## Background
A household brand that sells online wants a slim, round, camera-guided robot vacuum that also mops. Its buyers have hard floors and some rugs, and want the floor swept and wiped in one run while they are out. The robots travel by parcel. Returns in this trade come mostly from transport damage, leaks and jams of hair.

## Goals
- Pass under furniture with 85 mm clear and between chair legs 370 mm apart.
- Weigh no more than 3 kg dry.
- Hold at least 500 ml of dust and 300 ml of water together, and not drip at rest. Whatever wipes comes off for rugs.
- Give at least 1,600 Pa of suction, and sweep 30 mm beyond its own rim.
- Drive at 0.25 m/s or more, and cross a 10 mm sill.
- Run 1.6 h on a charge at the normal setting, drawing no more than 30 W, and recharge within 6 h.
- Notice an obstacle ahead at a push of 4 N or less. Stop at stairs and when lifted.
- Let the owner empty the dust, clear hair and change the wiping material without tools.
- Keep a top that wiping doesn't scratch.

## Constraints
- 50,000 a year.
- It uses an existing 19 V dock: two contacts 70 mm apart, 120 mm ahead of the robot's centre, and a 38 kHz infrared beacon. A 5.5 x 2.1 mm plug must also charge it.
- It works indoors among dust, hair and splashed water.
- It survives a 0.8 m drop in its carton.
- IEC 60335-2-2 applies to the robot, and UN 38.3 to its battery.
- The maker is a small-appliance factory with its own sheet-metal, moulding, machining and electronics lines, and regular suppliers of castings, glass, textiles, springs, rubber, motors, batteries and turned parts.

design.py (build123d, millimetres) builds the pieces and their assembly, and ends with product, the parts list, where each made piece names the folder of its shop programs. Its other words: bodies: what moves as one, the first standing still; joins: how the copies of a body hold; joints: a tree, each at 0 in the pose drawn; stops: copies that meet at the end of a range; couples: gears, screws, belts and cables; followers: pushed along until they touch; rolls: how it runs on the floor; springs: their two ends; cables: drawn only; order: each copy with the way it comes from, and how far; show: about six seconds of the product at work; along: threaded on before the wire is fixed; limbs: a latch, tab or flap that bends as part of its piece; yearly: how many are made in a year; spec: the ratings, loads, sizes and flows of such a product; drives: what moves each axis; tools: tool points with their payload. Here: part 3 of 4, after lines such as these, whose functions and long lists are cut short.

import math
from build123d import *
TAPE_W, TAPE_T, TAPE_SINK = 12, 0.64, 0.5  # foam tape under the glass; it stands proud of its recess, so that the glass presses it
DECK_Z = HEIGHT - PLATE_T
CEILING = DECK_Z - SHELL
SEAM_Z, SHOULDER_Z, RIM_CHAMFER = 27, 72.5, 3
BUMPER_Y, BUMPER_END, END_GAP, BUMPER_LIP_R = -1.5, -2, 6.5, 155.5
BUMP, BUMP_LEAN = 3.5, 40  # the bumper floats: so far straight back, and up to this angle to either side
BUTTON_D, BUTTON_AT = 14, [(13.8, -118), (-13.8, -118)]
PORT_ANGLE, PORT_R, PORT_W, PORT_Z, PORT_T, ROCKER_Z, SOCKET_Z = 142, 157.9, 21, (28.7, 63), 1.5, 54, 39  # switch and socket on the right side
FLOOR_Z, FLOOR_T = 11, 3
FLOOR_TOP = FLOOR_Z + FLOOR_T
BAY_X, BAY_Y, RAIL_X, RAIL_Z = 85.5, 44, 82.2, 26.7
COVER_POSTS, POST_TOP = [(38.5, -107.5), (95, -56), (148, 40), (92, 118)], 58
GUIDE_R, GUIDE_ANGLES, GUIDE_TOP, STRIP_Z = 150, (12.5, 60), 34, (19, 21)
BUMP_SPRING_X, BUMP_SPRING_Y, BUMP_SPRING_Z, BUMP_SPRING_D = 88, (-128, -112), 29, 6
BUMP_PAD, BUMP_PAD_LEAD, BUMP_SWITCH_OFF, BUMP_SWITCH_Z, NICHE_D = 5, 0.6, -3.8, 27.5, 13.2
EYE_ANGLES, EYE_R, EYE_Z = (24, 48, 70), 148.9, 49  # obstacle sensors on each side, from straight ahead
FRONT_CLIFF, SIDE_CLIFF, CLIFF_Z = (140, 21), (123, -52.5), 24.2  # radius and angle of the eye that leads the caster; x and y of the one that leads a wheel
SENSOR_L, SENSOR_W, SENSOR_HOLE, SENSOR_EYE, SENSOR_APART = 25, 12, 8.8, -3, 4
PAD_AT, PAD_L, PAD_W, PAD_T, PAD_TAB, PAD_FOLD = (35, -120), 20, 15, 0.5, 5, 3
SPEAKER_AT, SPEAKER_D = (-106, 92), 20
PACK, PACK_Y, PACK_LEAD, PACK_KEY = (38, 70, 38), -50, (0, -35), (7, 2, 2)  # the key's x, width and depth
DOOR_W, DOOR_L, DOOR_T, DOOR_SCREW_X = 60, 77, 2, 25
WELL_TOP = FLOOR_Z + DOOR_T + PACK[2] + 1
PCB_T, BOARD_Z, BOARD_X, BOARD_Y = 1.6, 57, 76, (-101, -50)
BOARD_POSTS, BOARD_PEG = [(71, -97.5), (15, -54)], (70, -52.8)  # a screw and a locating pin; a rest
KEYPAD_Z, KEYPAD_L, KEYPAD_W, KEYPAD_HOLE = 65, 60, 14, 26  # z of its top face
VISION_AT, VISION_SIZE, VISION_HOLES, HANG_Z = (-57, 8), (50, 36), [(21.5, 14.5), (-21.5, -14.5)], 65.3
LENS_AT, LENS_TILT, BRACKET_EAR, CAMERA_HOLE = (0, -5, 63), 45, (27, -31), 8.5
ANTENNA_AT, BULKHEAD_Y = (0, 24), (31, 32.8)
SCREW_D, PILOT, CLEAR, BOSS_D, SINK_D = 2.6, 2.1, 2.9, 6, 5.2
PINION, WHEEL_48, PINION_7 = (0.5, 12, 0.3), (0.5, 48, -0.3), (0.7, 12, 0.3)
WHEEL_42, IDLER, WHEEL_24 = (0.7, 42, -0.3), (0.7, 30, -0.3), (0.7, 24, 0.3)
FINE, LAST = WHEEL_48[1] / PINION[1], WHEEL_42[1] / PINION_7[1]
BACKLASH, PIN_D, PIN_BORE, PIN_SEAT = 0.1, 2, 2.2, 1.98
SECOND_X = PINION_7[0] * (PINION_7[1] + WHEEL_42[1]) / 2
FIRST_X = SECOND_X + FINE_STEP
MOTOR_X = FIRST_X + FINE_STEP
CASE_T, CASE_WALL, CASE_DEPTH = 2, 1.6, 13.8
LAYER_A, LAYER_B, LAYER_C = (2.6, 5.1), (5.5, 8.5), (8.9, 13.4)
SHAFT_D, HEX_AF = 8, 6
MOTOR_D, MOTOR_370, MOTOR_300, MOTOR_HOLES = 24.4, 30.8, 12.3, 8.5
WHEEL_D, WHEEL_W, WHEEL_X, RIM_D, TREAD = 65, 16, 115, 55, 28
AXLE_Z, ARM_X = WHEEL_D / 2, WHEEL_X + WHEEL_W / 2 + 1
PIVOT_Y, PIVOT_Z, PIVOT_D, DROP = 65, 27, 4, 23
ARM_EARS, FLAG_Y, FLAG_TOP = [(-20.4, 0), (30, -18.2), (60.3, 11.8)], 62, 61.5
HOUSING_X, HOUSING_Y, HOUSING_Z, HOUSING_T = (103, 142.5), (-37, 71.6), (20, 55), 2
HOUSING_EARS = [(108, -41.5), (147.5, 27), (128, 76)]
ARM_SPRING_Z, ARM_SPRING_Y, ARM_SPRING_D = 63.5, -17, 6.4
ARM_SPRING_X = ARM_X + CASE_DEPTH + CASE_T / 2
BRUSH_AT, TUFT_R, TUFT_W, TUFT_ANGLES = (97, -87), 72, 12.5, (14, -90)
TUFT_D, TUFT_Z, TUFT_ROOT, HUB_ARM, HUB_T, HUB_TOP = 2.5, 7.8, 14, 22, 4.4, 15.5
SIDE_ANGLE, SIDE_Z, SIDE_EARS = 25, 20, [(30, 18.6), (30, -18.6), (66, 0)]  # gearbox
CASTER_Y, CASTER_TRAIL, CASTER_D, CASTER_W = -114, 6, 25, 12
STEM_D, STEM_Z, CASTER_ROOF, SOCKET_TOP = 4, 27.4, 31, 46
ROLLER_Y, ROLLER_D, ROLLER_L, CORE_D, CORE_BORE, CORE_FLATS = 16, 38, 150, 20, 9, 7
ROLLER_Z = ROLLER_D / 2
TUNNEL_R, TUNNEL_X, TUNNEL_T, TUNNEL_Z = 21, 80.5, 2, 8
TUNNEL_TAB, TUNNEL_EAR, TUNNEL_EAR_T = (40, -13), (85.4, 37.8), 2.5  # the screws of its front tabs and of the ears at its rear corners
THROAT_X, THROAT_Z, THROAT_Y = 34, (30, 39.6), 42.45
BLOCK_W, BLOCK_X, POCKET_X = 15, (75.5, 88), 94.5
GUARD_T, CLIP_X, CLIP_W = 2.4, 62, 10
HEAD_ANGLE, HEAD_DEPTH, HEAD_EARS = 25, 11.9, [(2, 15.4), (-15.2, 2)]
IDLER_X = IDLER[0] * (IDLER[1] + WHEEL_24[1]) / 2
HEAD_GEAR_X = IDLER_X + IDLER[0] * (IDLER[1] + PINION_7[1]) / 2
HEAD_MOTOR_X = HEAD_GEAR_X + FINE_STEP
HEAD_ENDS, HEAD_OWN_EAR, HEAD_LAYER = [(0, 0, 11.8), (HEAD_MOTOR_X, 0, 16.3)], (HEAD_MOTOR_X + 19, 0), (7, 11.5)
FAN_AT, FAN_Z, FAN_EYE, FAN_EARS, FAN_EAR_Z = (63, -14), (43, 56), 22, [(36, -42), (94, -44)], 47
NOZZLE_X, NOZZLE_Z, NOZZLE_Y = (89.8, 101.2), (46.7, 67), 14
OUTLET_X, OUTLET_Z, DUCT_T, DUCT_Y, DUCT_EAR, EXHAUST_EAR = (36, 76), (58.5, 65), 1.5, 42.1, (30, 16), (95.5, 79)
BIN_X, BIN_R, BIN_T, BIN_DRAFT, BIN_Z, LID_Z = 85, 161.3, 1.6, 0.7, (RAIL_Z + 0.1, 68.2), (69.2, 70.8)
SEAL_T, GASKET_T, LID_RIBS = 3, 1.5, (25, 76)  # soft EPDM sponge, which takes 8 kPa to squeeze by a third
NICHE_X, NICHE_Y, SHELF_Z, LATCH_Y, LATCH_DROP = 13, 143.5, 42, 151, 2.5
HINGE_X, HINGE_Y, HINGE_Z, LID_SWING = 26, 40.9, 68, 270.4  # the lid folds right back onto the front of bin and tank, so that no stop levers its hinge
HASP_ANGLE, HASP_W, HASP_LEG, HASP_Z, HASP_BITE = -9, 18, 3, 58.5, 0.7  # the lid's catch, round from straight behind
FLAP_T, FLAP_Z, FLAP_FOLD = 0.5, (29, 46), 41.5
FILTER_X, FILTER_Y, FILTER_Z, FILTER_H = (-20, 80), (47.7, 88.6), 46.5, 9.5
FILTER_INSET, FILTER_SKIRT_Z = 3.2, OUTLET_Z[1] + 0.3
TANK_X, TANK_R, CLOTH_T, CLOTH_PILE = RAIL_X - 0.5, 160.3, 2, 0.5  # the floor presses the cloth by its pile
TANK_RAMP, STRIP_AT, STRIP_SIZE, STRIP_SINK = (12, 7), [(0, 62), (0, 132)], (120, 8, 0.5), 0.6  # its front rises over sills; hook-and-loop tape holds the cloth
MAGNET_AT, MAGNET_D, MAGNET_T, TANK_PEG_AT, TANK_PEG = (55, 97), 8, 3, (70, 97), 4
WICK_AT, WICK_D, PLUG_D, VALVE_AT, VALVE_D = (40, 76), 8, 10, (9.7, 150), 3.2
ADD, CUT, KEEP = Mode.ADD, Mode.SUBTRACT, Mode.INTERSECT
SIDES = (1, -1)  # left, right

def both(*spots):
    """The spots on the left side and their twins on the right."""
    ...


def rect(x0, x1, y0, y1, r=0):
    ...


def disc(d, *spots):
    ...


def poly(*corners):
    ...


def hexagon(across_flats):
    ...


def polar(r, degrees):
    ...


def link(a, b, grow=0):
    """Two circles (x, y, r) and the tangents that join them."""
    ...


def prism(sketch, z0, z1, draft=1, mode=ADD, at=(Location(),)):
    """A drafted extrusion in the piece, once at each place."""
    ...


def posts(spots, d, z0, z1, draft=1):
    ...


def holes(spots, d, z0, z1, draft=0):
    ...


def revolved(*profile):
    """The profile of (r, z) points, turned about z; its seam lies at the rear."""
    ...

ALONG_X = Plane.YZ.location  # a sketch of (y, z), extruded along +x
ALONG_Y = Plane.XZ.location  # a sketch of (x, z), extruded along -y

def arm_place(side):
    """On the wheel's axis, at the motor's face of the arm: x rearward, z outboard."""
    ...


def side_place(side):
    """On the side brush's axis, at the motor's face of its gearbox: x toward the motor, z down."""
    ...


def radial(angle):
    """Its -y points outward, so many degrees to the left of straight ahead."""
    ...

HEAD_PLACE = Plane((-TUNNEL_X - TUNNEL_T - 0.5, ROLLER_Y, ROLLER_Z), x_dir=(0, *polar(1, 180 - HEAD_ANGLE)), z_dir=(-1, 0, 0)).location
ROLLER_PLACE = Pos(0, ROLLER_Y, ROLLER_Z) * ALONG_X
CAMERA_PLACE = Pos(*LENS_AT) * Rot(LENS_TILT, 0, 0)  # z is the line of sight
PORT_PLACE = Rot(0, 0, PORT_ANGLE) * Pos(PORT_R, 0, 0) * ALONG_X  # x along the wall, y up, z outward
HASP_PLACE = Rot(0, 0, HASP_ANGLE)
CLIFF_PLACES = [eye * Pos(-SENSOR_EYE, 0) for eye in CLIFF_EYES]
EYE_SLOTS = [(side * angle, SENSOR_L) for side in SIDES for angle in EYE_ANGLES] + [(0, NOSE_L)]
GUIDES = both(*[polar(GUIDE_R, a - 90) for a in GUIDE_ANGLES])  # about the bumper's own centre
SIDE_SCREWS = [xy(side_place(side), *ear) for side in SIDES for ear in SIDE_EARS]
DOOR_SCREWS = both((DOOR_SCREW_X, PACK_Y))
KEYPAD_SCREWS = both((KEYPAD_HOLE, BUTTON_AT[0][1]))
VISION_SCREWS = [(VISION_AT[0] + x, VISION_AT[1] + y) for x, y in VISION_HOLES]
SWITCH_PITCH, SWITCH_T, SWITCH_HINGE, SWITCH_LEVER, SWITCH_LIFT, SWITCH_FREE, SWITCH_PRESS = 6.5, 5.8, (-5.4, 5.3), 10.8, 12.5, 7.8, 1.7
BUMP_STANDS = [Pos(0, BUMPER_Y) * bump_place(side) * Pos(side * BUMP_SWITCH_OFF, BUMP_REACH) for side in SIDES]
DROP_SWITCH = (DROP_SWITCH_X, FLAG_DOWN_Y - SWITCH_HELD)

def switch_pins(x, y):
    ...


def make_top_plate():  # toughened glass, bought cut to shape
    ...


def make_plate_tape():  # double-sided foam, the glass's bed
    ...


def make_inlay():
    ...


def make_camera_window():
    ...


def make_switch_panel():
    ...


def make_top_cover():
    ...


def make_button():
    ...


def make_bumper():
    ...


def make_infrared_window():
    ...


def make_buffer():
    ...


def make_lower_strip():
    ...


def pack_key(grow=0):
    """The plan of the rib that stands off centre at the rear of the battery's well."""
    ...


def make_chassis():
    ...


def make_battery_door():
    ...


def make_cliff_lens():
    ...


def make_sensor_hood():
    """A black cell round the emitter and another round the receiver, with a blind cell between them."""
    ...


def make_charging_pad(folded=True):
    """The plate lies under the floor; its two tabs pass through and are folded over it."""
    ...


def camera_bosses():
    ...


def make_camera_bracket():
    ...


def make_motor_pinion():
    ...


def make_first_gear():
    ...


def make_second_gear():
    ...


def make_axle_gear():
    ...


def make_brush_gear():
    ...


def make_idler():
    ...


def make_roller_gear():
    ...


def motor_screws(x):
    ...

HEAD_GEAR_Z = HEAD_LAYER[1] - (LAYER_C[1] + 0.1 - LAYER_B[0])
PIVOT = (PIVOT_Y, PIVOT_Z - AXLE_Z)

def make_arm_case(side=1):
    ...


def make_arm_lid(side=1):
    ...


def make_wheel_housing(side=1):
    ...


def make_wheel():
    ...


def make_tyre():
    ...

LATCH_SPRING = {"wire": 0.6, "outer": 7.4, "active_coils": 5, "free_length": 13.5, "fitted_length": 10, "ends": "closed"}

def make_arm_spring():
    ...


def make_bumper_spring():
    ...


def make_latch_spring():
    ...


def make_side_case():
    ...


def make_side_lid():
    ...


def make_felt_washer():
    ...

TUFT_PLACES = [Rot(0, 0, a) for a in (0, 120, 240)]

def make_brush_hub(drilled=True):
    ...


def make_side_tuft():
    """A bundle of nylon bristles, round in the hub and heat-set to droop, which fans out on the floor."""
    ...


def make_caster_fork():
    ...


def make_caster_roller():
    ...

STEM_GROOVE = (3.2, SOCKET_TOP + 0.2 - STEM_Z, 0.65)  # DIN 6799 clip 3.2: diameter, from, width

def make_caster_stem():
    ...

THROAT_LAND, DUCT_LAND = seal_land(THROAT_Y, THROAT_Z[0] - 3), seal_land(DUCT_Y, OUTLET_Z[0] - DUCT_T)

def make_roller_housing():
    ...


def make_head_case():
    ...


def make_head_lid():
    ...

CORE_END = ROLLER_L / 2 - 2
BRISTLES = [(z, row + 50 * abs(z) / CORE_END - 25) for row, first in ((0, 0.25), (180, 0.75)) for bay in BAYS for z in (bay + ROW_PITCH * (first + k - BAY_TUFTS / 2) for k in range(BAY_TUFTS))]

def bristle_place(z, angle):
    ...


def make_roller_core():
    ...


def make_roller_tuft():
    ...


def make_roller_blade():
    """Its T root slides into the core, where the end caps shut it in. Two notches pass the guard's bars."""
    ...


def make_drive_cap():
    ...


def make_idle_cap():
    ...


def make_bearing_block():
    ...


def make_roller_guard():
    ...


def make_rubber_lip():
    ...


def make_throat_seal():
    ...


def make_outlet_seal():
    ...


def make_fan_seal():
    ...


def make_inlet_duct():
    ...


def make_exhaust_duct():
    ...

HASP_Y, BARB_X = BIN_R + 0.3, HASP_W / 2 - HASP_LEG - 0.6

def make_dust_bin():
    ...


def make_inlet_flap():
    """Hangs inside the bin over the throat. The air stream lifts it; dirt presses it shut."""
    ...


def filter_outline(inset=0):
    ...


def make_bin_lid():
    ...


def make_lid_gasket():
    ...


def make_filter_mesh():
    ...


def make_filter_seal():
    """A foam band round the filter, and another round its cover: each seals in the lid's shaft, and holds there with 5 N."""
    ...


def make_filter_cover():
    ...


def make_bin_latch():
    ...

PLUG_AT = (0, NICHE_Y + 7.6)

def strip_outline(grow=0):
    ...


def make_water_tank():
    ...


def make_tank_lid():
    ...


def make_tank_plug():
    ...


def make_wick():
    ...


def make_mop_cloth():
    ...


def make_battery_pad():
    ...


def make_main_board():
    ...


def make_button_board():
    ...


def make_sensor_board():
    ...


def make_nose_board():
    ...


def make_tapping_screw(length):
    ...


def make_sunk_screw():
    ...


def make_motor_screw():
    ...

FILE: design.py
def make_pin(d, length):  # knurls are left plain
    with BuildPart() as pin:
        extrude(disc(d), length)
        chamfer(pin.edges().filter_by(GeomType.CIRCLE), d / 10)
    return pin.part


def make_ring(bore, outside, length):
    with BuildPart() as ring:
        extrude(disc(outside) - disc(bore), length)
        chamfer(ring.edges().filter_by(GeomType.CIRCLE), 0.2)
    return ring.part


def make_magnet():
    with BuildPart() as magnet:
        extrude(disc(MAGNET_D), MAGNET_T)
    return magnet.part


def make_washer():
    with BuildPart() as washer:
        extrude(disc(7) - disc(3.2), 0.5)
    return washer.part


def make_hook_tape():  # either half; hooks and loops are left plain
    with BuildPart() as tape:
        extrude(strip_outline(), STRIP_SIZE[2])
    return tape.part


def make_air_valve():
    """The tank's only vent. It opens at 500 Pa, and the water's head is 210: so water leaves only while a drying cloth draws it."""
    r = VALVE_D / 2
    with BuildPart() as valve:
        add(revolved((0.8, 0.8), (r + 1, 0.8), (r + 1, 0), (r, 0), (r, -BIN_T), (r + 0.3, -BIN_T - 0.3), (r, -BIN_T - 1.4), (r, -6), (0, -6), (0, -3.5), (0.8, -3)))
        for side in SIDES:  # its two lips
            prism(poly((side * 0.3, -6), (side * (r + 1), -6), (side * (r + 1), -1.9 - BIN_T), (side * r, -1.9 - BIN_T)), -r - 1, r + 1, 0, CUT, [ALONG_X])
    return valve.part


def make_clip():
    with BuildPart() as clip:
        extrude(disc(7) - disc(STEM_GROOVE[0]) - poly((0, 1.2), (0, -1.2), (4, -1.6), (4, 1.6)), 0.6)
    return clip.part


def make_motor(length, encoder=False):
    """A brushed motor's can, behind z = 0, with its terminals or its Hall board."""
    with BuildPart() as motor:
        prism(disc(MOTOR_D), 0, 2.5 - length, 0)
        fillet(motor.faces().sort_by(Axis.Z)[-1].edges(), 0.9)
        prism(disc(MOTOR_D - 1), 2.5 - length, -length, 0)
        prism(disc(6), 0, 1.2, 0)
        if encoder:
            prism(disc(MOTOR_D - 2), -length, -length - 1.2, 0)
            prism(rect(-2, 2, 6.6, 8.4), -length, -length - 4, 0, at=[Rot(0, 0, a) for a in (45, 135)])
            prism(rect(-10.4, -6.8, -4, 4), -length, -length - 4.3, 0)
        else:
            prism(disc(6), -length, -length - 1.2, 0)
            prism(rect(-1.2, 1.2, 7.8, 8.2) + rect(-1.2, 1.2, -7.8, -8.2), -length, -length - 2.5, 0)
        holes([(0, 0)], PIN_D + 0.04, 1.2, -length - 1.2 if encoder else 1 - length)
        holes(motor_screws(0), 2, 0, -3)
    return motor.part


def make_motor_shaft(length, encoder=False):  # its knurl is left plain
    with BuildPart() as shaft:
        prism(disc(PIN_D), 8, -length - 1.4 if encoder else 1.1 - length, 0)
        chamfer(shaft.edges().group_by(Axis.Z)[-1], 0.2)
        if encoder:
            prism(disc(12), -length - 1.4, -length - 4.2, 0)  # magnet disc
    return shaft.part


def volute(inset):
    """The blower's spiral, which opens toward its nozzle."""
    outer = NOZZLE_X[1] - FAN_AT[0] - inset
    radius = lambda a: outer - (360 - a) / 29
    with BuildSketch() as outline:
        with BuildLine():
            for a in range(0, 360, 90):
                ThreePointArc(*[polar(radius(a + k), a + k) for k in (0, 45, 90)])
            Line((outer, 0), (radius(0), 0))
        make_face()
    return outline.sketch


def make_blower():
    (x0, x1), (z0, z1), reach = [x - FAN_AT[0] for x in NOZZLE_X], FAN_Z, NOZZLE_Y - FAN_AT[1]
    nozzle = lambda t: rect(x0 + t, x1 - t, NOZZLE_Z[0] + t, NOZZLE_Z[1] - t, 2.2 - t)
    with BuildPart() as blower:
        prism(volute(0), z0, z1, 0)
        prism(nozzle(0), 6, -reach, 0, at=[ALONG_Y])
        prism(disc(30), z0, z0 - 5, 10)  # motor and its driver
        for x, y in FAN_EARS:
            ear = Vector(x, y) - Vector(FAN_AT)
            prism(link((ear.X, ear.Y, 3.6), (0.7 * ear.X, 0.7 * ear.Y, 6)), FAN_EAR_Z, FAN_EAR_Z + 2, 0)
            holes([(ear.X, ear.Y)], CLEAR, FAN_EAR_Z, FAN_EAR_Z + 2)
        prism(volute(1.2), z0 + 1.2, z1 - 1.2, 0, CUT)
        prism(nozzle(1.1), 4.8, -reach, 0, CUT, [ALONG_Y])
        holes([(0, 0)], FAN_EYE, z1 - 1.2, z1)
        holes([(0, 0)], 3.04, z0 + 1.2, z0 - 4)
    return blower.part


def make_impeller():
    z0, z1 = FAN_Z[0] + 1.5, FAN_Z[1] - 1.6
    with BuildPart() as impeller:
        add(revolved((0, FAN_Z[0] - 3.9), (1.5, FAN_Z[0] - 3.9), (1.5, z0), (23.5, z0), (23.5, z0 + 1), (8, z0 + 1), (3, z0 + 5), (0, z0 + 5)))
        prism(poly((10, 3), (17, -1.2), (21, -10), (20.2, -10.3), (16.3, -1.8), (9.6, 2.3)), z0 + 1, z1 - 0.8, 0, at=[Rot(0, 0, a) for a in range(0, 360, 40)])
        prism(disc(47) - disc(FAN_EYE), z1 - 0.8, z1, 0)
    return impeller.part


def make_pleated_filter():
    x0, x1, pitch = FILTER_X[0] + 4.3, FILTER_X[1] - 4.3, 3.15
    y0, y1 = FILTER_Y[0] + FILTER_INSET, FILTER_Y[1] - FILTER_INSET
    folds = [(x0 + k * pitch / 2, 0.4 + (k % 2) * (FILTER_H - 2)) for k in range(round((x1 - x0) / pitch * 2) + 1)]
    with BuildPart() as cartridge:
        extrude(filter_outline(FILTER_INSET) - filter_outline(FILTER_INSET + 1.6), FILTER_H)
        prism(poly(*folds, *[(x, z + 1.2) for x, z in folds[::-1]]), -FILTER_Y[0] - 4.3, 4.3 - FILTER_Y[1], 0, at=[ALONG_Y])
        arch = lambda t: poly((y0 + t, FILTER_H), (y1 - t, FILTER_H), (y1 - 6 - t / 2, FILTER_H + 10 - t), (y0 + 6 + t / 2, FILTER_H + 10 - t))
        prism(arch(0) - arch(1.6), FILTER_X[0] + 30, FILTER_X[0] + 34, 0, at=[ALONG_X])  # a finger lifts it out by this bail
    return cartridge.part


def make_battery():
    with BuildPart() as pack:
        prism(rect(-PACK[0] / 2, PACK[0] / 2, 0, PACK[2], 9), -PACK[1] / 2, PACK[1] / 2, 0, at=[ALONG_Y])
        prism(pack_key(0.5), 0, PACK[2], 0, CUT, [Pos(0, -PACK_Y)])  # keyway in the end that holds the protection board
    return pack.part


def make_pack_connector():
    """From the roof of the battery's well. Its spring pins are drawn as the pack presses them, by 0.8."""
    with BuildPart() as connector:
        prism(rect(-7.5, 7.5, -5.5, 5.5, 1), 0, -0.7, 0)
        prism(rect(-5.8, 5.8, -3.8, 3.8, 1.8), 0, 3.5, 0)
        posts([(x, 0) for x in (-3.5, 0, 3.5)], 1.5, -0.7, -1, 0)
    return connector.part


def make_switch_case():
    with BuildPart() as case:
        extrude(rect(-6.4, 6.4, -1.5, 5, 0.4) - rect(-2.75, -0.25, 2.2, 6), SWITCH_T)
        prism(rect(-2.75, -0.25, 2.2, 5), 0, 2, 0, at=[Location(), Pos(0, 0, SWITCH_T - 2)])
        holes(switch_pins(0, 0), 2, 0, SWITCH_T)
        holes([SWITCH_HINGE], 1.3, 1.2, SWITCH_T - 1.2)
        prism(rect(-0.25, 0.25, -5, -1.5), 2.3, 3.5, 0, at=[Pos(x, 0) for x in (-5.08, 0, 5.08)])  # terminals
    return case.part


def make_switch_lever():
    with BuildPart() as lever:
        prism(disc(1.2) + rect(0, SWITCH_LEVER, -0.15, 0.15), 1.3, SWITCH_T - 1.3, 0, at=[Pos(*SWITCH_HINGE) * Rot(0, 0, SWITCH_LIFT)])
        prism(disc(1.6, (-1.5, SWITCH_T / 2)), -4, -6.07, 0, at=[ALONG_Y])  # plunger
    return lever.part

def make_tact_body():
    with BuildPart() as body:
        extrude(rect(-3, 3, -3, 3), 3.5)
        prism(rect(-4.5, 4.5, -0.35, 0.35), 0, 0.3, 0, at=[Pos(0, 2.25), Pos(0, -2.25)])
        holes([(0, 0)], 3.7, 3.5, 2.2)
    return body.part


def make_tact_plunger():
    with BuildPart() as plunger:
        prism(disc(3.5), 2.7, 5, 0)
    return plunger.part


def make_rocker_housing():
    with BuildPart() as housing:
        extrude(rect(-7.5, 7.5, -5.25, 5.25, 1), 1.5)
        prism(rect(-6.6, 6.6, -4.1, 4.1), 0, -10.5, 0)
        for side in SIDES:  # snap wedges
            prism(poly((side * 6.55, -1.3), (side * 7.3, -2.4), (side * 6.55, -6.8)), -1.9, 1.9, 0, at=[ALONG_Y])
        prism(rect(-5.6, 5.6, -3.4, 3.4), -4, 1.5, 0, CUT)
        prism(disc(1.3, (0, 0.75)), -3.85, 3.85, 0, CUT, [ALONG_Y])
        prism(rect(-0.4, 0.4, -1.4, 1.4), -10.5, -16.5, 0, at=[Location(), Pos(5, 0)])
    return housing.part


def make_rocker():
    with BuildPart() as rocker:
        tipped = Pos(0, 0, 0.75) * Rot(0, -11, 0) * ALONG_Y
        prism(disc(10.9) & poly((0, 1.05), (5.45, 2.1), (5.45, -2), (-5.45, -2), (-5.45, 2.1)), -3.25, 3.25, 0, at=[tipped])
        prism(disc(1.2), -3.8, 3.8, 0, at=[tipped])
    return rocker.part


def make_dc_socket():  # takes the 5.5 x 2.1 barrel plug
    with BuildPart() as socket:
        add(revolved((0, 0), (1, 0), (1, -8), (2.9, -8), (2.9, 2), (5, 2), (5, 0), (4, 0), (4, -8), (3.25, -8), (3.25, -9), (0, -9)))
        prism(rect(2.85, 3.25, -1, 1) + rect(-2.85, -3.25, -1, 1), -8.5, -13, 0)
    return socket.part


def make_socket_nut():
    with BuildPart() as nut:
        extrude(hexagon(13) - disc(8), 4)
    return nut.part


def make_speaker():
    with BuildPart() as speaker:
        add(revolved((0, 0.8), (7.5, 0.5), (8.3, 0), (SPEAKER_D / 2, 0), (SPEAKER_D / 2, 1.6), (8, 2.6), (5, 2.6), (5, 4), (0, 4)))
    return speaker.part


def make_camera():
    with BuildPart() as camera:
        add(revolved((0, -0.3), (1.6, -0.6), (1.8, 0), (2.5, 0), (2.7, -0.5), (3.2, -0.5), (3.4, 0), (4, 0), (4, -5), (0, -5)))
        prism(rect(-4.5, 4.5, -4.5, 4.5), -5, -8, 0)
        prism(rect(-12, 12, -8, 8, 1.5), -8, -9.6, 0)
        prism(rect(-5, 5, 3, 7), -9.6, -11, 0)  # socket of the flat cable
        holes(camera_bosses(), CLEAR, -8, -9.6)
    return camera.part


def make_vision_module():
    x, y = VISION_SIZE[0] / 2, VISION_SIZE[1] / 2
    with BuildPart() as module:
        prism(rect(-x, x, -y, y, 2), 0, -PCB_T, 0)
        prism(rect(-16, 14, -10, 13, 1), -PCB_T, -PCB_T - 3, 0)  # shield over processor and radio
        prism(rect(x - 5, x, -5, 5), -PCB_T, -PCB_T - 2, 0)  # camera socket
        prism(rect(-4, 6, -y, 4.5 - y) + rect(-x, 4.5 - x, 4, 11), -PCB_T, -PCB_T - 3.5, 0)  # sockets to the main board and the loudspeaker
        holes(VISION_HOLES, CLEAR, 0, -PCB_T)
    return module.part


def make_antenna():
    with BuildPart() as antenna:
        extrude(rect(-20, 20, -4, 4, 1), -0.3)
    return antenna.part


# ---------------------------------------------------------------- assembly
FLIP = Rot(180, 0, 0)
ARMS, SIDE_BOXES = [arm_place(side) for side in SIDES], [side_place(side) for side in SIDES]
BOXES = ARMS + SIDE_BOXES
MOTORS = [place * Pos(MOTOR_X, 0) for place in BOXES] + [HEAD_PLACE * Pos(HEAD_MOTOR_X, 0)]
WHEELS = [place * Pos(0, 0, WHEEL_X - ARM_X) for place in ARMS]
BRUSHES = [Pos(*spot) * Rot(0, 0, angle) for spot, angle in zip(both(BRUSH_AT), TUFT_ANGLES)]
# each gear train stands turned so far that its output's hexagon lies in its hub
TURNS = [0, 0] + [(90 + side * (90 - SIDE_ANGLE) - angle) % 60 for side, angle in zip(SIDES, TUFT_ANGLES)] + [0]
BUMPER_PLACE, CASTER_PLACE, FAN_PLACE = Pos(0, BUMPER_Y), Pos(0, CASTER_Y), Pos(*FAN_AT)
SWITCHES = [BUMP_STANDS[0] * Pos(0, 0, BUMP_SWITCH_Z + SWITCH_T) * FLIP, BUMP_STANDS[1] * Pos(0, 0, BUMP_SWITCH_Z) * Rot(0, 0, 180),
            Pos(*DROP_SWITCH, HOUSING_Z[1]), Pos(-DROP_SWITCH[0], DROP_SWITCH[1], HOUSING_Z[1] + SWITCH_T) * Rot(0, 180, 0)]
*EYE_BOARDS, NOSE_BOARD = [radial(angle) * Pos(0, -EYE_R, EYE_Z) * ALONG_Y * Rot(0, 0, 180 * (angle < 0)) for angle, _ in EYE_SLOTS]
CLIFF_BOARDS = [place * Pos(0, 0, CLIFF_Z + PCB_T) * FLIP for place in CLIFF_PLACES]
HOODS = [place * Pos(SENSOR_EYE, 0, PCB_T) for place in EYE_BOARDS + CLIFF_BOARDS] + [NOSE_BOARD * Pos(0, 0, PCB_T)]
FLAP_PLACE = Pos(0, BAY_Y + BIN_T, BIN_Z[1]) * Rot(BIN_DRAFT, 0, 0) * Pos(0, FLAP_T, -BIN_Z[1]) * ALONG_Y
KEYPAD_PLACE, VISION_PLACE = Pos(0, BUTTON_AT[0][1], KEYPAD_Z - PCB_T), Pos(*VISION_AT, HANG_Z)


def down(spots, z):
    """Places of screws that are driven downward."""
    return [Pos(x, y, z) for x, y in spots]


def up(spots, z):
    return [Pos(x, y, z) * FLIP for x, y in spots]


if __name__ == "__main__":
    screw, screw_10, sunk_screw, motor_screw = make_tapping_screw(8), make_tapping_screw(10), make_sunk_screw(), make_motor_screw()
    pinion, first_gear, second_gear, axle_gear, brush_gear = make_motor_pinion(), make_first_gear(), make_second_gear(), make_axle_gear(), make_brush_gear()
    wheel, tyre, wheel_motor, wheel_shaft = make_wheel(), make_tyre(), make_motor(MOTOR_370, True), make_motor_shaft(MOTOR_370, True)
    side_case, side_lid, side_motor, side_shaft = make_side_case(), make_side_lid(), make_motor(MOTOR_300), make_motor_shaft(MOTOR_300)
    hub, side_tuft, felt_washer, roller_tuft, blade = make_brush_hub(), make_side_tuft(), make_felt_washer(), make_roller_tuft(), make_roller_blade()
    gear_pin, head_pin, hinge_pin, pivot_pin, axle_bush = make_pin(PIN_D, 14), make_pin(PIN_D, 12), make_pin(PIN_D, 8), make_pin(PIVOT_D, 40), make_ring(SHAFT_D, 12, 8)
    switch_case, switch_lever, tact_body, tact_plunger, button = make_switch_case(), make_switch_lever(), make_tact_body(), make_tact_plunger(), make_button()
    sensor_board, cliff_lens, pad, magnet, wick, outlet_seal = make_sensor_board(), make_cliff_lens(), make_charging_pad(), make_magnet(), make_wick(), make_outlet_seal()
    arm_spring, bumper_spring, filter_seal, hood, hook_tape = make_arm_spring(), make_bumper_spring(), make_filter_seal(), make_sensor_hood(), make_hook_tape()
    assembly = Compound(children=[
        Location() * make_chassis(),  # Chassis-1
        Location() * make_top_cover(),  # Top cover-1
        Pos(0, 0, DECK_Z) * make_top_plate(),  # Top plate-1
        Pos(0, 0, DECK_Z - TAPE_SINK) * make_plate_tape(),  # Plate tape-1
        Pos(0, 0, DECK_Z) * make_inlay(),  # Inlay-1
        Pos(0, 0, DECK_Z) * make_camera_window(),  # Camera window-1
        *[place * screw_10 for place in up(both(*COVER_POSTS), POST_TOP - 2)],  # Cover screw
        *[place * button for place in down(BUTTON_AT, CEILING)],  # Button
        *[place * tact_body for place in down(BUTTON_AT, KEYPAD_Z)],  # Key switch
        *[place * tact_plunger for place in down(BUTTON_AT, KEYPAD_Z)],  # Key plunger
        KEYPAD_PLACE * make_button_board(),  # Button board-1
        *[place * screw for place in up(KEYPAD_SCREWS, KEYPAD_Z - PCB_T)],  # Button board screw
        Location() * make_camera_bracket(),  # Camera bracket-1
        *[place * screw for place in up(both(BRACKET_EAR), HANG_Z - 2)],  # Bracket screw
        CAMERA_PLACE * make_camera(),  # Camera-1
        *[CAMERA_PLACE * place * screw for place in up(camera_bosses(), -9.6)],  # Camera screw
        VISION_PLACE * make_vision_module(),  # Vision module-1
        *[place * screw for place in up(VISION_SCREWS, HANG_Z - PCB_T)],  # Vision screw
        Pos(*ANTENNA_AT, CEILING) * make_antenna(),  # Antenna-1
        PORT_PLACE * make_switch_panel(),  # Switch panel-1
        PORT_PLACE * Pos(0, ROCKER_Z) * make_rocker_housing(),  # Power switch-1
        PORT_PLACE * Pos(0, ROCKER_Z) * make_rocker(),  # Rocker-1
        PORT_PLACE * Pos(0, SOCKET_Z) * make_dc_socket(),  # Charging socket-1
        PORT_PLACE * Pos(0, SOCKET_Z, -PORT_T - 4) * make_socket_nut(),  # Socket nut-1
        BUMPER_PLACE * make_bumper(),  # Bumper-1
        BUMPER_PLACE * make_infrared_window(),  # Infrared window-1
        BUMPER_PLACE * make_buffer(),  # Buffer-1
        BUMPER_PLACE * make_lower_strip(),  # Lower strip-1
        *[BUMPER_PLACE * place * screw for place in up(GUIDES, STRIP_Z[0])],  # Strip screw
        *[Pos(side * BUMP_SPRING_X, BUMP_SPRING_Y[1], BUMP_SPRING_Z) * ALONG_Y * bumper_spring for side in SIDES],  # Bumper spring
        *[place * switch_case for place in SWITCHES],  # Microswitch
        *[place * switch_lever for place in SWITCHES],  # Switch lever
        *[place * sensor_board for place in EYE_BOARDS + CLIFF_BOARDS],  # Sensor board
        NOSE_BOARD * make_nose_board(),  # Nose board-1
        *[place * hood for place in HOODS],  # Sensor hood
        *[place * cliff_lens for place in CLIFF_PLACES],  # Cliff lens
        *[place * Pos(SENSOR_HOLE, 0, CLIFF_Z + PCB_T) * screw for place in CLIFF_PLACES],  # Cliff screw
        Pos(0, 0, BOARD_Z) * make_main_board(),  # Main board-1
        *[place * screw for place in down(both(BOARD_POSTS[0]), BOARD_Z + PCB_T)],  # Board screw
        *[place * pad for place in down(both(PAD_AT), FLOOR_Z)],  # Charging pad
        Pos(*SPEAKER_AT, FLOOR_TOP + 1) * make_speaker(),  # Loudspeaker-1
        Pos(0, PACK_Y, FLOOR_Z + DOOR_T) * make_battery(),  # Battery-1
        Pos(*PACK_LEAD, WELL_TOP) * make_pack_connector(),  # Pack connector-1
        Pos(0, PACK_Y - 12, WELL_TOP - 1.5) * make_battery_pad(),  # Battery pad-1
        Pos(0, 0, FLOOR_Z) * make_battery_door(),  # Battery door-1
        *[place * sunk_screw for place in up(DOOR_SCREWS, FLOOR_Z)],  # Door screw
        Location() * make_wheel_housing(1),  # Left wheel housing-1
        Location() * make_wheel_housing(-1),  # Right wheel housing-1
        *[place * screw for place in down(both(*HOUSING_EARS), HOUSING_Z[0] + 2)],  # Housing screw
        ARMS[0] * make_arm_case(1),  # Left arm case-1
        ARMS[1] * make_arm_case(-1),  # Right arm case-1
        ARMS[0] * make_arm_lid(1),  # Left arm lid-1
        ARMS[1] * make_arm_lid(-1),  # Right arm lid-1
        *[place * Pos(x, side * y, CASE_DEPTH + CASE_T) * sunk_screw for side, place in zip(SIDES, ARMS) for x, y in ARM_EARS],  # Arm screw
        *[place * Pos(PIVOT[0], side * PIVOT[1], sum(HOUSING_X) / 2 - 20 - ARM_X) * pivot_pin for side, place in zip(SIDES, ARMS)],  # Pivot pin
        *[Pos(side * ARM_SPRING_X, FLAG_Y, ARM_SPRING_Z) * ALONG_Y * arm_spring for side in SIDES],  # Arm spring
        *[place * axle_bush for place in ARMS],  # Axle bush
        *[place * axle_gear for place in ARMS],  # Axle gear
        *[place * wheel for place in WHEELS],  # Wheel
        *[place * tyre for place in WHEELS],  # Tyre
        *[place * Pos(0, 0, -1) * FLIP * screw for place in WHEELS],  # Wheel screw
        *[place * wheel_motor for place in MOTORS[:2]],  # Wheel motor
        *[place * wheel_shaft for place in MOTORS[:2]],  # Wheel motor shaft
        *[place * side_motor for place in MOTORS[2:4]],  # Brush motor
        *[place * side_shaft for place in MOTORS[2:4]],  # Brush motor shaft
        MOTORS[4] * make_motor(MOTOR_370),  # Roller motor-1
        MOTORS[4] * make_motor_shaft(MOTOR_370),  # Roller motor shaft-1
        *[place * spot * motor_screw for place in MOTORS for spot in down(motor_screws(0), CASE_T)],  # Motor screw
        *[place * Pos(0, 0, CASE_T + 0.4) * Rot(0, 0, -turn * LAST * FINE * FINE) * pinion for place, turn in zip(MOTORS, TURNS)],  # Motor pinion
        *[place * Pos(FIRST_X, 0, LAYER_A[0]) * Rot(0, 0, turn * LAST * FINE) * first_gear for place, turn in zip(BOXES, TURNS)],  # First gear
        *[place * Pos(SECOND_X, 0, LAYER_B[0]) * Rot(0, 0, -turn * LAST) * second_gear for place, turn in zip(BOXES, TURNS)],  # Second gear
        HEAD_PLACE * Pos(HEAD_GEAR_X, 0, HEAD_GEAR_Z) * second_gear,  # Second gear-5
        *[place * Pos(x, 0, 0.9) * gear_pin for place in BOXES for x in (FIRST_X, SECOND_X)],  # Gear pin
        *[place * side_case for place in SIDE_BOXES],  # Side case
        *[place * side_lid for place in SIDE_BOXES],  # Side lid
        *[place * screw_10 for place in down(SIDE_SCREWS, SIDE_Z + CASE_T + 2)],  # Side screw
        *[place * Rot(0, 0, turn) * brush_gear for place, turn in zip(SIDE_BOXES, TURNS[2:])],  # Brush gear
        *[place * felt_washer for place in down(both(BRUSH_AT), HUB_TOP)],  # Felt washer
        *[place * hub for place in BRUSHES],  # Brush hub
        *[place * turn * side_tuft for place in BRUSHES for turn in TUFT_PLACES],  # Side tuft
        *[place * screw for place in up(both(BRUSH_AT), TUFT_Z)],  # Brush screw
        CASTER_PLACE * make_caster_fork(),  # Caster fork-1
        CASTER_PLACE * Pos(0, 0, STEM_Z) * make_caster_stem(),  # Caster stem-1
        CASTER_PLACE * Pos(0, 0, STEM_Z + STEM_GROOVE[1]) * make_clip(),  # Caster clip-1
        CASTER_PLACE * Pos(0, CASTER_TRAIL, CASTER_D / 2) * ALONG_X * make_caster_roller(),  # Caster roller-1
        CASTER_PLACE * Pos(-9, CASTER_TRAIL, CASTER_D / 2) * ALONG_X * make_pin(PIN_D, 18),  # Caster pin-1
        Location() * make_roller_housing(),  # Roller housing-1
        *[place * screw for place in down(both(TUNNEL_TAB), SIDE_Z + 2) + down(both(TUNNEL_EAR), ROLLER_Z + TUNNEL_EAR_T)],  # Head screw
        HEAD_PLACE * make_head_case(),  # Roller gear case-1
        HEAD_PLACE * make_head_lid(),  # Roller gear lid-1
        *[HEAD_PLACE * place * screw_10 for place in down(HEAD_EARS, HEAD_DEPTH + CASE_T)],  # Gear case screw
        HEAD_PLACE * Pos(*HEAD_OWN_EAR, HEAD_DEPTH + CASE_T) * screw,  # Gear lid screw-1
        *[HEAD_PLACE * Pos(x, 0, 0.9) * head_pin for x in (HEAD_GEAR_X, IDLER_X)],  # Roller gear pin
        HEAD_PLACE * Pos(IDLER_X, 0) * make_idler(),  # Idler-1
        HEAD_PLACE * make_roller_gear(),  # Roller gear-1
        ROLLER_PLACE * make_roller_core(),  # Roller core-1
        *[ROLLER_PLACE * bristle_place(*spot) * roller_tuft for spot in BRISTLES],  # Roller tuft
        *[ROLLER_PLACE * Rot(0, 0, turn) * Rot(0, 90, 0) * blade for turn in (0, 180)],  # Roller blade
        ROLLER_PLACE * Pos(0, 0, -CORE_END) * FLIP * make_drive_cap(),  # Drive cap-1
        ROLLER_PLACE * Pos(0, 0, CORE_END) * make_idle_cap(),  # Idle cap-1
        ROLLER_PLACE * Pos(0, 0, CORE_END - 5) * make_pin(3, 16),  # Roller pin-1
        ROLLER_PLACE * Pos(0, 0, BLOCK_X[0]) * make_bearing_block(),  # Bearing block-1
        ROLLER_PLACE * Pos(0, 0, BLOCK_X[0]) * make_ring(3.03, 6, 6),  # Roller bush-1
        Pos(0, ROLLER_Y) * make_roller_guard(),  # Roller guard-1
        Pos(0, ROLLER_Y, TUNNEL_Z - GUARD_T) * make_rubber_lip(),  # Rubber lip-1
        THROAT_LAND * Pos(0, 0, -SEAL_T) * make_throat_seal(),  # Throat seal-1
        FAN_PLACE * make_blower(),  # Blower-1
        FAN_PLACE * make_impeller(),  # Impeller-1
        *[place * screw for place in down(FAN_EARS, FAN_EAR_Z + 2)],  # Blower screw
        FAN_PLACE * Pos(0, 0, FAN_Z[1]) * make_fan_seal(),  # Fan seal-1
        Location() * make_inlet_duct(),  # Inlet duct-1
        Location() * make_exhaust_duct(),  # Exhaust duct-1
        *[Pos(*spot) * screw for spot in ((*DUCT_EAR, OUTLET_Z[0] - DUCT_T + 2), (*EXHAUST_EAR, NOZZLE_Z[0] + 0.4))],  # Duct screw
        *[place * outlet_seal for place in (DUCT_LAND * Pos(0, 0, -SEAL_T), Pos(0, FILTER_Y[0] + 0.1) * ALONG_Y)],  # Outlet seal
        Location() * make_dust_bin(),  # Dust bin-1
        FLAP_PLACE * make_inlet_flap(),  # Inlet flap-1
        Location() * make_bin_lid(),  # Bin lid-1
        *[Pos(side * HINGE_X - 4 - side * 0.5, HINGE_Y, HINGE_Z) * ALONG_X * hinge_pin for side in SIDES],  # Hinge pin
        Pos(0, 0, LID_Z[0] - GASKET_T) * make_lid_gasket(),  # Lid gasket-1
        Pos(0, 0, FILTER_Z + 1.5) * make_filter_mesh(),  # Filter mesh-1
        Pos(0, 0, FILTER_Z + 2) * make_pleated_filter(),  # Pleated filter-1
        Location() * make_filter_cover(),  # Filter cover-1
        *[Pos(0, 0, z) * filter_seal for z in (FILTER_Z + 5, LID_Z[0] - SEAL_T)],  # Filter seal
        Location() * make_bin_latch(),  # Bin latch-1
        Pos(0, LATCH_Y, SHELF_Z) * make_latch_spring(),  # Latch spring-1
        Pos(0, LATCH_Y, SHELF_Z - 2.5) * make_washer(),  # Latch washer-1
        Pos(0, LATCH_Y, SHELF_Z - 2.5) * FLIP * screw,  # Latch screw-1
        Location() * make_water_tank(),  # Water tank-1
        Location() * make_tank_lid(),  # Tank lid-1
        Pos(*PLUG_AT, BIN_Z[0]) * make_tank_plug(),  # Tank plug-1
        Pos(*VALVE_AT, BIN_Z[0]) * make_air_valve(),  # Air valve-1
        *[place * magnet for z in (BIN_Z[0] - MAGNET_T, BIN_Z[0]) for place in down(both(MAGNET_AT), z)],  # Magnet
        *[place * wick for place in down(both(WICK_AT), CLOTH_T)],  # Wick
        *[place * hook_tape for place in down(STRIP_AT, CLOTH_T + STRIP_SINK - STRIP_SIZE[2])],  # Hook tape
        *[place * hook_tape for place in down(STRIP_AT, CLOTH_T + STRIP_SINK - 2 * STRIP_SIZE[2])],  # Loop tape
        Location() * make_mop_cloth(),  # Mop cloth-1
    ])


# ---------------------------------------------------------------- product
def point(place, x=0, y=0, z=0):
    return [round(v, 3) for v in (place * Pos(x, y, z)).position]


def way(place, x=0, y=0, z=1):
    return [round(v, 4) for v in (place * Pos(x, y, z)).position - place.position]


def copies(name, first=1, last=None):
    return [f"{name}-{n}" for n in range(first, (last or first) + 1)]


def made(material, finish, folder, **more):
    return {"folder": folder, "material": material, "finish": finish, **more}


def bought(name, material, finish, grams, **more):
    return {"bought": name, "material": material, "finish": finish, "grams": grams, **more}


def hinge(name, on, place, axis, **more):
    return {"name": name, "type": "hinge", "on": on, "moves": name, "at": point(place), "axis": axis, **more}


def slide(name, on, at, axis, travel, **more):
    return {"name": name, "type": "slide", "on": on, "moves": name, "at": at, "axis": axis, "range": [0, travel], **more}


def put(names, source=None, travel=30):
    return {"put": [names] if isinstance(names, str) else names, **({"from": source, "travel": travel} if source else {})}


def group(name, *steps):
    return {"group": name, "steps": list(steps)}


UP, DOWN, LEFT, RIGHT, REAR, FRONT = [0, 0, 1], [0, 0, -1], [1, 0, 0], [-1, 0, 0], [0, 1, 0], [0, -1, 0]
WHITE, BLACK, GEAR, FOAM = "#ecebf4 plastic", "#26272a plastic", "#f0ede2 plastic", "#303030 foam"
MOTOR_THREADS = [{"male": False, "d": 2, "pitch": 0.4, "from": [x, y, 0], "to": [x, y, -3]} for x, y in motor_screws(0)]
WHEEL_MOTOR = "brushed DC motor 370, 12 V 2.5 W, 6000 rpm, 2.5 mN m, stall 1.3 A, with knurled shaft and Hall encoder"
BRUSH_MOTOR = "brushed DC motor 300, 12 V 1.3 W, 9500 rpm, 0.8 mN m, stall 0.5 A, with knurled shaft"
ROLLER_MOTOR = "brushed DC motor 370, 12 V 8 W, 8800 rpm, 6 mN m, stall 3 A, with knurled shaft"
BLOWER = "brushless suction motor 14.4 V 22 W, 24000 rpm, 1800 Pa, with impeller, volute, driver and speed output"
MICROSWITCH, KEY, ROCKER = "lever microswitch 12.8 x 6.5 x 5.8, 30 V 0.1 A, 0.4 N, 0.8 overtravel", "tactile switch 6 x 6 x 5, surface mount, 1.6 N", "rectangular rocker switch 15 x 10.5, cut-out 13.5 x 8.5, 1-pole, 6 A"
FASTENER = "hook-and-loop fastener 8 x 120, with a self-adhesive hook half and a sew-on loop half"
SUNK_THREAD = [{"male": True, "d": SCREW_D, "pitch": -1.17, "from": [0, 0, -1.3], "to": [0, 0, -8]}]

pieces = {name: made(material, finish, name.lower().replace(" ", "_")) for material, finish, names in (
    ("PC-ABS V0", WHITE, ["Chassis", "Top cover", "Battery door", "Switch panel"]),  # they lie round the battery and the electronics
    ("ABS", WHITE, ["Bumper", "Lower strip"]),
    ("PC", "#879594 plastic", ["Inlay"]),  # gets a hard coat, like the camera window and the rims of cover and bumper
    ("PC", "#5c5c68 plastic", ["Camera window"]),  # smoked, and clear to the camera
    ("PC", "#1d1c20 plastic", ["Infrared window"]),  # black to the eye, and clear to infrared
    ("PC", "clear", ["Cliff lens"]),
    ("ABS", "chrome", ["Button"]),
    ("ABS", BLACK, ["Camera bracket", "Left wheel housing", "Right wheel housing", "Wheel", "Roller housing", "Roller core", "Drive cap", "Idle cap", "Inlet duct", "Exhaust duct", "Sensor hood"]),
    ("PA6-GF30", BLACK, ["Left arm case", "Right arm case", "Left arm lid", "Right arm lid", "Side case", "Side lid"]),
    ("acetal (POM)", BLACK, ["Roller gear case", "Roller gear lid"]),
    ("ABS", "#6f7478 plastic", ["Roller guard", "Filter cover", "Bin lid", "Tank lid", "Water tank"]),
    ("ABS", "clear", ["Dust bin"]),
    ("PA6", BLACK, ["Brush hub", "Caster roller"]),
    ("PA6", GEAR, ["Motor pinion", "Second gear", "Roller gear"]),
    ("acetal (POM)", GEAR, ["First gear", "Axle gear", "Brush gear", "Idler", "Bearing block"]),
    ("acetal (POM)", "#6f7478 plastic", ["Caster fork", "Bin latch"]),
    ("TPU", "#3a3b3d rubber", ["Tyre"]),
    ("rubber EPDM", "#19191b rubber", ["Buffer", "Rubber lip", "Roller blade", "Inlet flap"]),
    ("silicone", "#9aa0a4 rubber", ["Tank plug"]),
    ("foam", FOAM, ["Throat seal", "Outlet seal", "Fan seal", "Lid gasket", "Filter seal", "Battery pad"]),
    ("foam", "#e8e8e8 foam", ["Plate tape"]),
    ("felt", "#d8d8d0 felt", ["Felt washer", "Wick"]),
    ("felt", "#8fa3b8 felt", ["Mop cloth"]),  # microfibre fleece
    ("fabric", "white fabric", ["Filter mesh"]),
    ("brass C260", "nickel", ["Charging pad"]),
    ("cold-heading steel C10C", "zinc steel", ["Caster stem"]),
    ("spring steel", "zinc steel", ["Arm spring"]),
    ("stainless steel 304", "stainless steel", ["Bumper spring", "Latch spring"]),
    ("FR4", "green", ["Main board", "Button board", "Sensor board", "Nose board"])) for name in names}
pieces["Charging pad"]["set"] = True
pieces |= {name: {"bought": size} for size, names in (
    ("TAPPING 2.6x8", ["Button board screw", "Bracket screw", "Camera screw", "Vision screw", "Strip screw", "Cliff screw", "Board screw", "Housing screw", "Wheel screw", "Brush screw",
                       "Head screw", "Gear lid screw", "Blower screw", "Duct screw", "Latch screw"]),
    ("TAPPING 2.6x10", ["Cover screw", "Side screw", "Gear case screw"]), ("ISO7089 M3", ["Latch washer"]),
    ("ISO7045 M2x4", ["Motor screw"]),  # with a thread-locking patch
    ("ISO2338 2x14", ["Gear pin"]), ("ISO2338 2x12", ["Roller gear pin"]),
    ("DIN6799 3.2", ["Caster clip"]), ("MAGNET 8x3", ["Magnet"]), ("ISO4035 M8x1", ["Socket nut"]), ("JACK 5.5x2.1", ["Charging socket"])) for name in names}
pieces |= {
    **{name: bought("countersunk thread-forming screw 2.6 x 8", "steel", "zinc steel", 0.3, threads=SUNK_THREAD) for name in ("Arm screw", "Door screw")},
    "Top plate": bought("toughened glass 2 mm, cut to shape, printed white on its back", "glass", "#e4e9f2 paint", 295),
    "Wheel motor": bought(WHEEL_MOTOR, "steel", "zinc steel", 55, threads=MOTOR_THREADS),
    "Wheel motor shaft": bought(WHEEL_MOTOR, "steel", "steel", 3),
    "Brush motor": bought(BRUSH_MOTOR, "steel", "zinc steel", 21.6, threads=MOTOR_THREADS),
    "Brush motor shaft": bought(BRUSH_MOTOR, "steel", "steel", 0.5),
    "Roller motor": bought(ROLLER_MOTOR, "steel", "zinc steel", 56, threads=MOTOR_THREADS),
    "Roller motor shaft": bought(ROLLER_MOTOR, "steel", "steel", 1),
    "Blower": bought(BLOWER, "PBT-GF30 and steel", BLACK, 120),
    "Impeller": bought(BLOWER, "PBT-GF30 and steel", "#8a8d90 plastic", 25),
    "Battery": bought("lithium-ion pack 4S 18650, 14.4 V 2900 mAh, with protection board, thermistor, three contact pads and a keyway", "cells in shrink sleeve", "#2a62c4 plastic", 210),
    "Pack connector": bought("battery connector with three spring pins, 5 A", "brass in PBT", BLACK, 0.8),
    "Camera": bought("wide-angle camera module 720p, 3.3 V, with flat cable", "FR4 and glass", "#101012 plastic", 5),
    "Vision module": bought("vision and Wi-Fi module 5 V 1.5 W, with audio amplifier", "FR4", "green", 22),
    "Antenna": bought("adhesive Wi-Fi antenna 2.4 GHz, 40 x 8", "polyimide and copper", BLACK, 1),
    "Loudspeaker": bought("sealed film loudspeaker, 20 round, 8 ohm, 1 W", "steel", "zinc steel", 2.6),
    "Microswitch": bought(MICROSWITCH, "pbt", BLACK, 0.5),
    "Switch lever": bought(MICROSWITCH, "stainless steel 301", "stainless steel", 0.1),
    "Key switch": bought(KEY, "pa6", BLACK, 0.25),
    "Key plunger": bought(KEY, "pom", "grey plastic", 0.03),
    "Power switch": bought(ROCKER, "pa66", BLACK, 1.4),
    "Rocker": bought(ROCKER, "pa66", BLACK, 0.5),
    **{name: bought(f"steel pin {size}, knurled at one end", "steel", "zinc steel", grams)
       for name, size, grams in (("Hinge pin", "2 x 8", 0.2), ("Caster pin", "2 x 18", 0.44), ("Roller pin", "3 x 16", 0.9), ("Pivot pin", "4 x 40", 3.9))},
    "Axle bush": bought("sintered bronze bush 8 x 12 x 8", "sintered bronze", "bronze", 3.3),
    "Roller bush": bought("sintered bronze bush 3 x 6 x 6", "sintered bronze", "bronze", 0.8),
    "Side tuft": bought("tuft of nylon bristles 0.2, 2.5 x 58, heat-set to droop", "nylon bristles", "#4a4b4e plastic", 0.4, flexible=True),
    "Roller tuft": bought("tuft of nylon bristles 0.15, 3 x 14", "nylon bristles", "#2b2b2e plastic", 0.08, flexible=True),
    "Pleated filter": bought("pleated HEPA filter cartridge 93.6 x 34.5 x 9.5, with a bail", "filter paper in a frame", "white paper", 12),
    "Air valve": bought("duckbill valve 3.2, opens at 5 mbar", "silicone", "#c8452c rubber", 0.06),
    "Hook tape": bought(FASTENER, "polypropylene", BLACK, 0.3),
    "Loop tape": bought(FASTENER, "nylon fabric", "white fabric", 0.2, flexible=True),
}

bodies = {
    "frame": ["Chassis-1"],
    "bumper": ["Bumper-1", "Infrared window-1", "Buffer-1", "Lower strip-1", *copies("Strip screw", 1, 4)],
    "caster": ["Caster fork-1", "Caster stem-1", "Caster clip-1", "Caster pin-1"],
    "caster roller": ["Caster roller-1"],
    "roller": ["Roller core-1", "Drive cap-1", "Idle cap-1", "Roller pin-1", "Roller gear-1", *copies("Roller tuft", 1, len(BRISTLES)), *copies("Roller blade", 1, 2)],
    "roller idler": ["Idler-1"],
    "roller cluster gear": ["Second gear-5"],
    "roller rotor": ["Roller motor shaft-1", "Motor pinion-5"],
    "fan": ["Impeller-1"],
    "bin": ["Dust bin-1", "Inlet flap-1", "Water tank-1", "Tank lid-1", "Tank plug-1", "Air valve-1", "Mop cloth-1", "Latch spring-1",
            *copies("Hinge pin", 1, 2), *copies("Magnet", 1, 4), *copies("Wick", 1, 2), *copies("Hook tape", 1, 2), *copies("Loop tape", 1, 2)],
    "bin lid": ["Bin lid-1", "Lid gasket-1", "Filter mesh-1", "Pleated filter-1", "Filter cover-1", "Outlet seal-2", *copies("Filter seal", 1, 2)],
    "latch": ["Bin latch-1", "Latch washer-1", "Latch screw-1"],
    "rocker": ["Rocker-1"],
}
HASP_SWING, FLAP_SWING, BIN_AWAY = 6, 70, 250  # the bin leaves its rails after 90, and is emptied in the hand
limbs = [
    {"name": "hasp", "of": "Bin lid-1", "box": [[NICHE_X, BIN_R - 6, HASP_Z - 3], [NICHE_X + 24, BIN_R + 5, LID_Z[0] - 0.2]],
     "at": point(HASP_PLACE, 0, HASP_Y + 0.7, LID_Z[0] - 0.2), "axis": way(HASP_PLACE, 1, 0, 0), "range": [0, HASP_SWING]},
    {"name": "flap", "of": "Inlet flap-1", "box": [[-THROAT_X - 3, FLAP_Z[0] - 1, -1], [THROAT_X + 3, FLAP_FOLD, 1]], "at": point(FLAP_PLACE, 0, FLAP_FOLD, 0), "axis": LEFT, "range": [0, FLAP_SWING]},
]
joints = [
    slide("bumper", "frame", [0, -GUIDE_R, SEAM_Z], REAR, BUMP),  # a hit from ahead; a slanted hit also shifts it 1.5 aside, and trips that side's switch alone
    hinge("caster", "frame", CASTER_PLACE * Pos(0, 0, CASTER_ROOF), UP),
    hinge("caster roller", "caster", CASTER_PLACE * Pos(0, CASTER_TRAIL, CASTER_D / 2), LEFT),
    hinge("roller", "frame", ROLLER_PLACE, LEFT),
    hinge("roller idler", "frame", HEAD_PLACE * Pos(IDLER_X, 0, 9), LEFT),
    hinge("roller cluster gear", "frame", HEAD_PLACE * Pos(HEAD_GEAR_X, 0, 6), LEFT),
    hinge("roller rotor", "frame", MOTORS[4], LEFT),
    hinge("fan", "frame", FAN_PLACE * Pos(0, 0, FAN_Z[0]), UP),
    slide("bin", "frame", [0, 100, RAIL_Z], REAR, BIN_AWAY, comes_out=True, after={"latch": LATCH_DROP}, holds_by=["Bin latch-1", "Top cover-1"]),
    hinge("bin lid", "bin", Pos(0, HINGE_Y, HINGE_Z), LEFT, range=[0, LID_SWING], after={"latch": LATCH_DROP, "bin": BIN_AWAY, "hasp": HASP_SWING}, lifted=True, holds_by=["Bin lid-1", "Dust bin-1"]),
    slide("latch", "bin", [0, LATCH_Y, SHELF_Z], DOWN, LATCH_DROP),
    hinge("rocker", "frame", PORT_PLACE * Pos(0, ROCKER_Z, 0.75), way(PORT_PLACE, 0, 1, 0), range=[0, 22], holds_by=["Rocker-1", "Power switch-1"]),
]
couples = [
    {"follows": "roller idler", "drive": "roller", "ratio": -WHEEL_24[1] / IDLER[1], "between": ["Idler-1", "Roller gear-1"]},
    {"follows": "roller cluster gear", "drive": "roller idler", "ratio": -IDLER[1] / PINION_7[1], "between": ["Second gear-5", "Idler-1"]},
    {"follows": "roller rotor", "drive": "roller cluster gear", "ratio": -FINE, "between": ["Motor pinion-5", "Second gear-5"]},
]
# Ratings at the joint: the motor's torque, times the ratio, times 0.9 for each mesh. The peak is about half of the stall torque:
# there the controller, which reads shunts and encoders, cuts the drive.
drives = [
    {"joint": "roller", "by": ["Roller motor-1", "Roller motor shaft-1"], "rated": 0.035, "peak": 0.1, "speed": 1100 * 6},
    {"joint": "fan", "by": ["Blower-1", "Impeller-1"], "rated": 0.007, "peak": 0.012, "speed": 24000 * 6},
]
stops = [
    {"joint": "bumper", "at": 0, "between": ["Bumper-1", "Chassis-1"]},
    {"joint": "bumper", "at": BUMP, "between": ["Bumper-1", "Chassis-1"]},
    {"joint": "latch", "at": 0, "between": ["Latch washer-1", "Dust bin-1"]},
    {"joint": "latch", "at": LATCH_DROP, "between": ["Bin latch-1", "Dust bin-1"]},
    {"joint": "bin lid", "at": LID_SWING, "between": ["Bin lid-1", "Water tank-1"]},
]
springs = [{"copy": "Latch spring-1", "from": ["bin", [0, LATCH_Y, SHELF_Z]], "to": ["latch", [0, LATCH_Y, SHELF_Z + LATCH_SPRING["fitted_length"]]]}]
followers = []
SENSORS = [*copies("Sensor board", 1, 10), "Nose board-1"]
joins = [
    *[[name, "Top cover-1", "glue"] for name in ("Plate tape-1", "Inlay-1", "Camera window-1", "Antenna-1")], ["Top plate-1", "Plate tape-1", "glue"],
    ["Infrared window-1", "Bumper-1", "glue"], ["Buffer-1", "Bumper-1", "glue"], ["Power switch-1", "Switch panel-1", "snap"],
    ["Loudspeaker-1", "Chassis-1", "glue"], ["Battery pad-1", "Chassis-1", "glue"], ["Pack connector-1", "Chassis-1", "glue"],
    ["Caster stem-1", "Caster fork-1", "press"], ["Caster pin-1", "Caster fork-1", "press"], ["Caster clip-1", "Caster stem-1", "snap"],
    *[[name, "Roller gear case-1", "press"] for name in copies("Roller gear pin", 1, 2)], ["Motor pinion-5", "Roller motor shaft-1", "press"],
    *[[name, "Roller core-1", "press"] for name in copies("Roller tuft", 1, len(BRISTLES))],  # each is driven in under a wire staple
    *[[name, "Roller core-1", "glue"] for name in ("Drive cap-1", "Idle cap-1")],
    ["Roller pin-1", "Idle cap-1", "press"], ["Roller bush-1", "Bearing block-1", "press"], ["Rubber lip-1", "Roller guard-1", "glue"],
    ["Roller guard-1", "Roller housing-1", "snap"],  # its barbs are ramped, and a hand pulls it off
    ["Throat seal-1", "Roller housing-1", "glue"], ["Fan seal-1", "Blower-1", "glue"], ["Outlet seal-1", "Inlet duct-1", "glue"],
    *[[name, "Bin lid-1", "glue"] for name in ("Outlet seal-2", "Lid gasket-1", "Filter mesh-1")],
    ["Filter seal-1", "Pleated filter-1", "glue"], ["Filter seal-2", "Filter cover-1", "glue"], *[[name, "Bin lid-1", "press"] for name in copies("Filter seal", 1, 2)],
    ["Tank lid-1", "Water tank-1", "weld"], ["Tank plug-1", "Tank lid-1", "press"], ["Air valve-1", "Tank lid-1", "press"], ["Inlet flap-1", "Dust bin-1", "glue"],
    *[[name, "Water tank-1", "glue"] for name in copies("Hook tape", 1, 2)],
    *[[name, "Mop cloth-1", "sew"] for name in copies("Loop tape", 1, 2)],  # they cling to the hook tapes, and peel off with the cloth for washing
    *[[f"Sensor hood-{n}", board, "glue"] for n, board in enumerate(SENSORS, 1)],
]


def gear_train(n, output, carrier, place, axis, output_gear, shaft):
    """Bodies, hinges and meshes of the three stages between a motor and its output."""
    driver, driver_gear = output, output_gear
    for stage, members, x, ratio in (("second gear", [f"Second gear-{n}"], SECOND_X, LAST), ("first gear", [f"First gear-{n}"], FIRST_X, FINE), ("rotor", [f"Motor pinion-{n}", shaft], MOTOR_X, FINE)):
        name = f"{output} {stage}"
        bodies[name] = members
        joints.append(hinge(name, carrier, place * Pos(x, 0, LAYER_B[0]), axis))
        couples.append({"follows": name, "drive": driver, "ratio": -ratio, "between": [members[0], driver_gear]})
        driver, driver_gear = name, members[0]
    joins.append([f"Motor pinion-{n}", shaft, "press"])


def gearbox_steps(n, place, case, motor, shaft):
    """The motor and the two cluster gears go into a gear case."""
    inside = way(place)
    return [put(case), put([motor, shaft], way(place, z=-1)), put(copies("Motor screw", 2 * n - 1, 2 * n), inside), put(f"Motor pinion-{n}", inside),
            put(copies("Gear pin", 2 * n - 1, 2 * n), inside), put(f"First gear-{n}", inside), put(f"Second gear-{n}", inside)]


module_steps, brush_steps = [], []
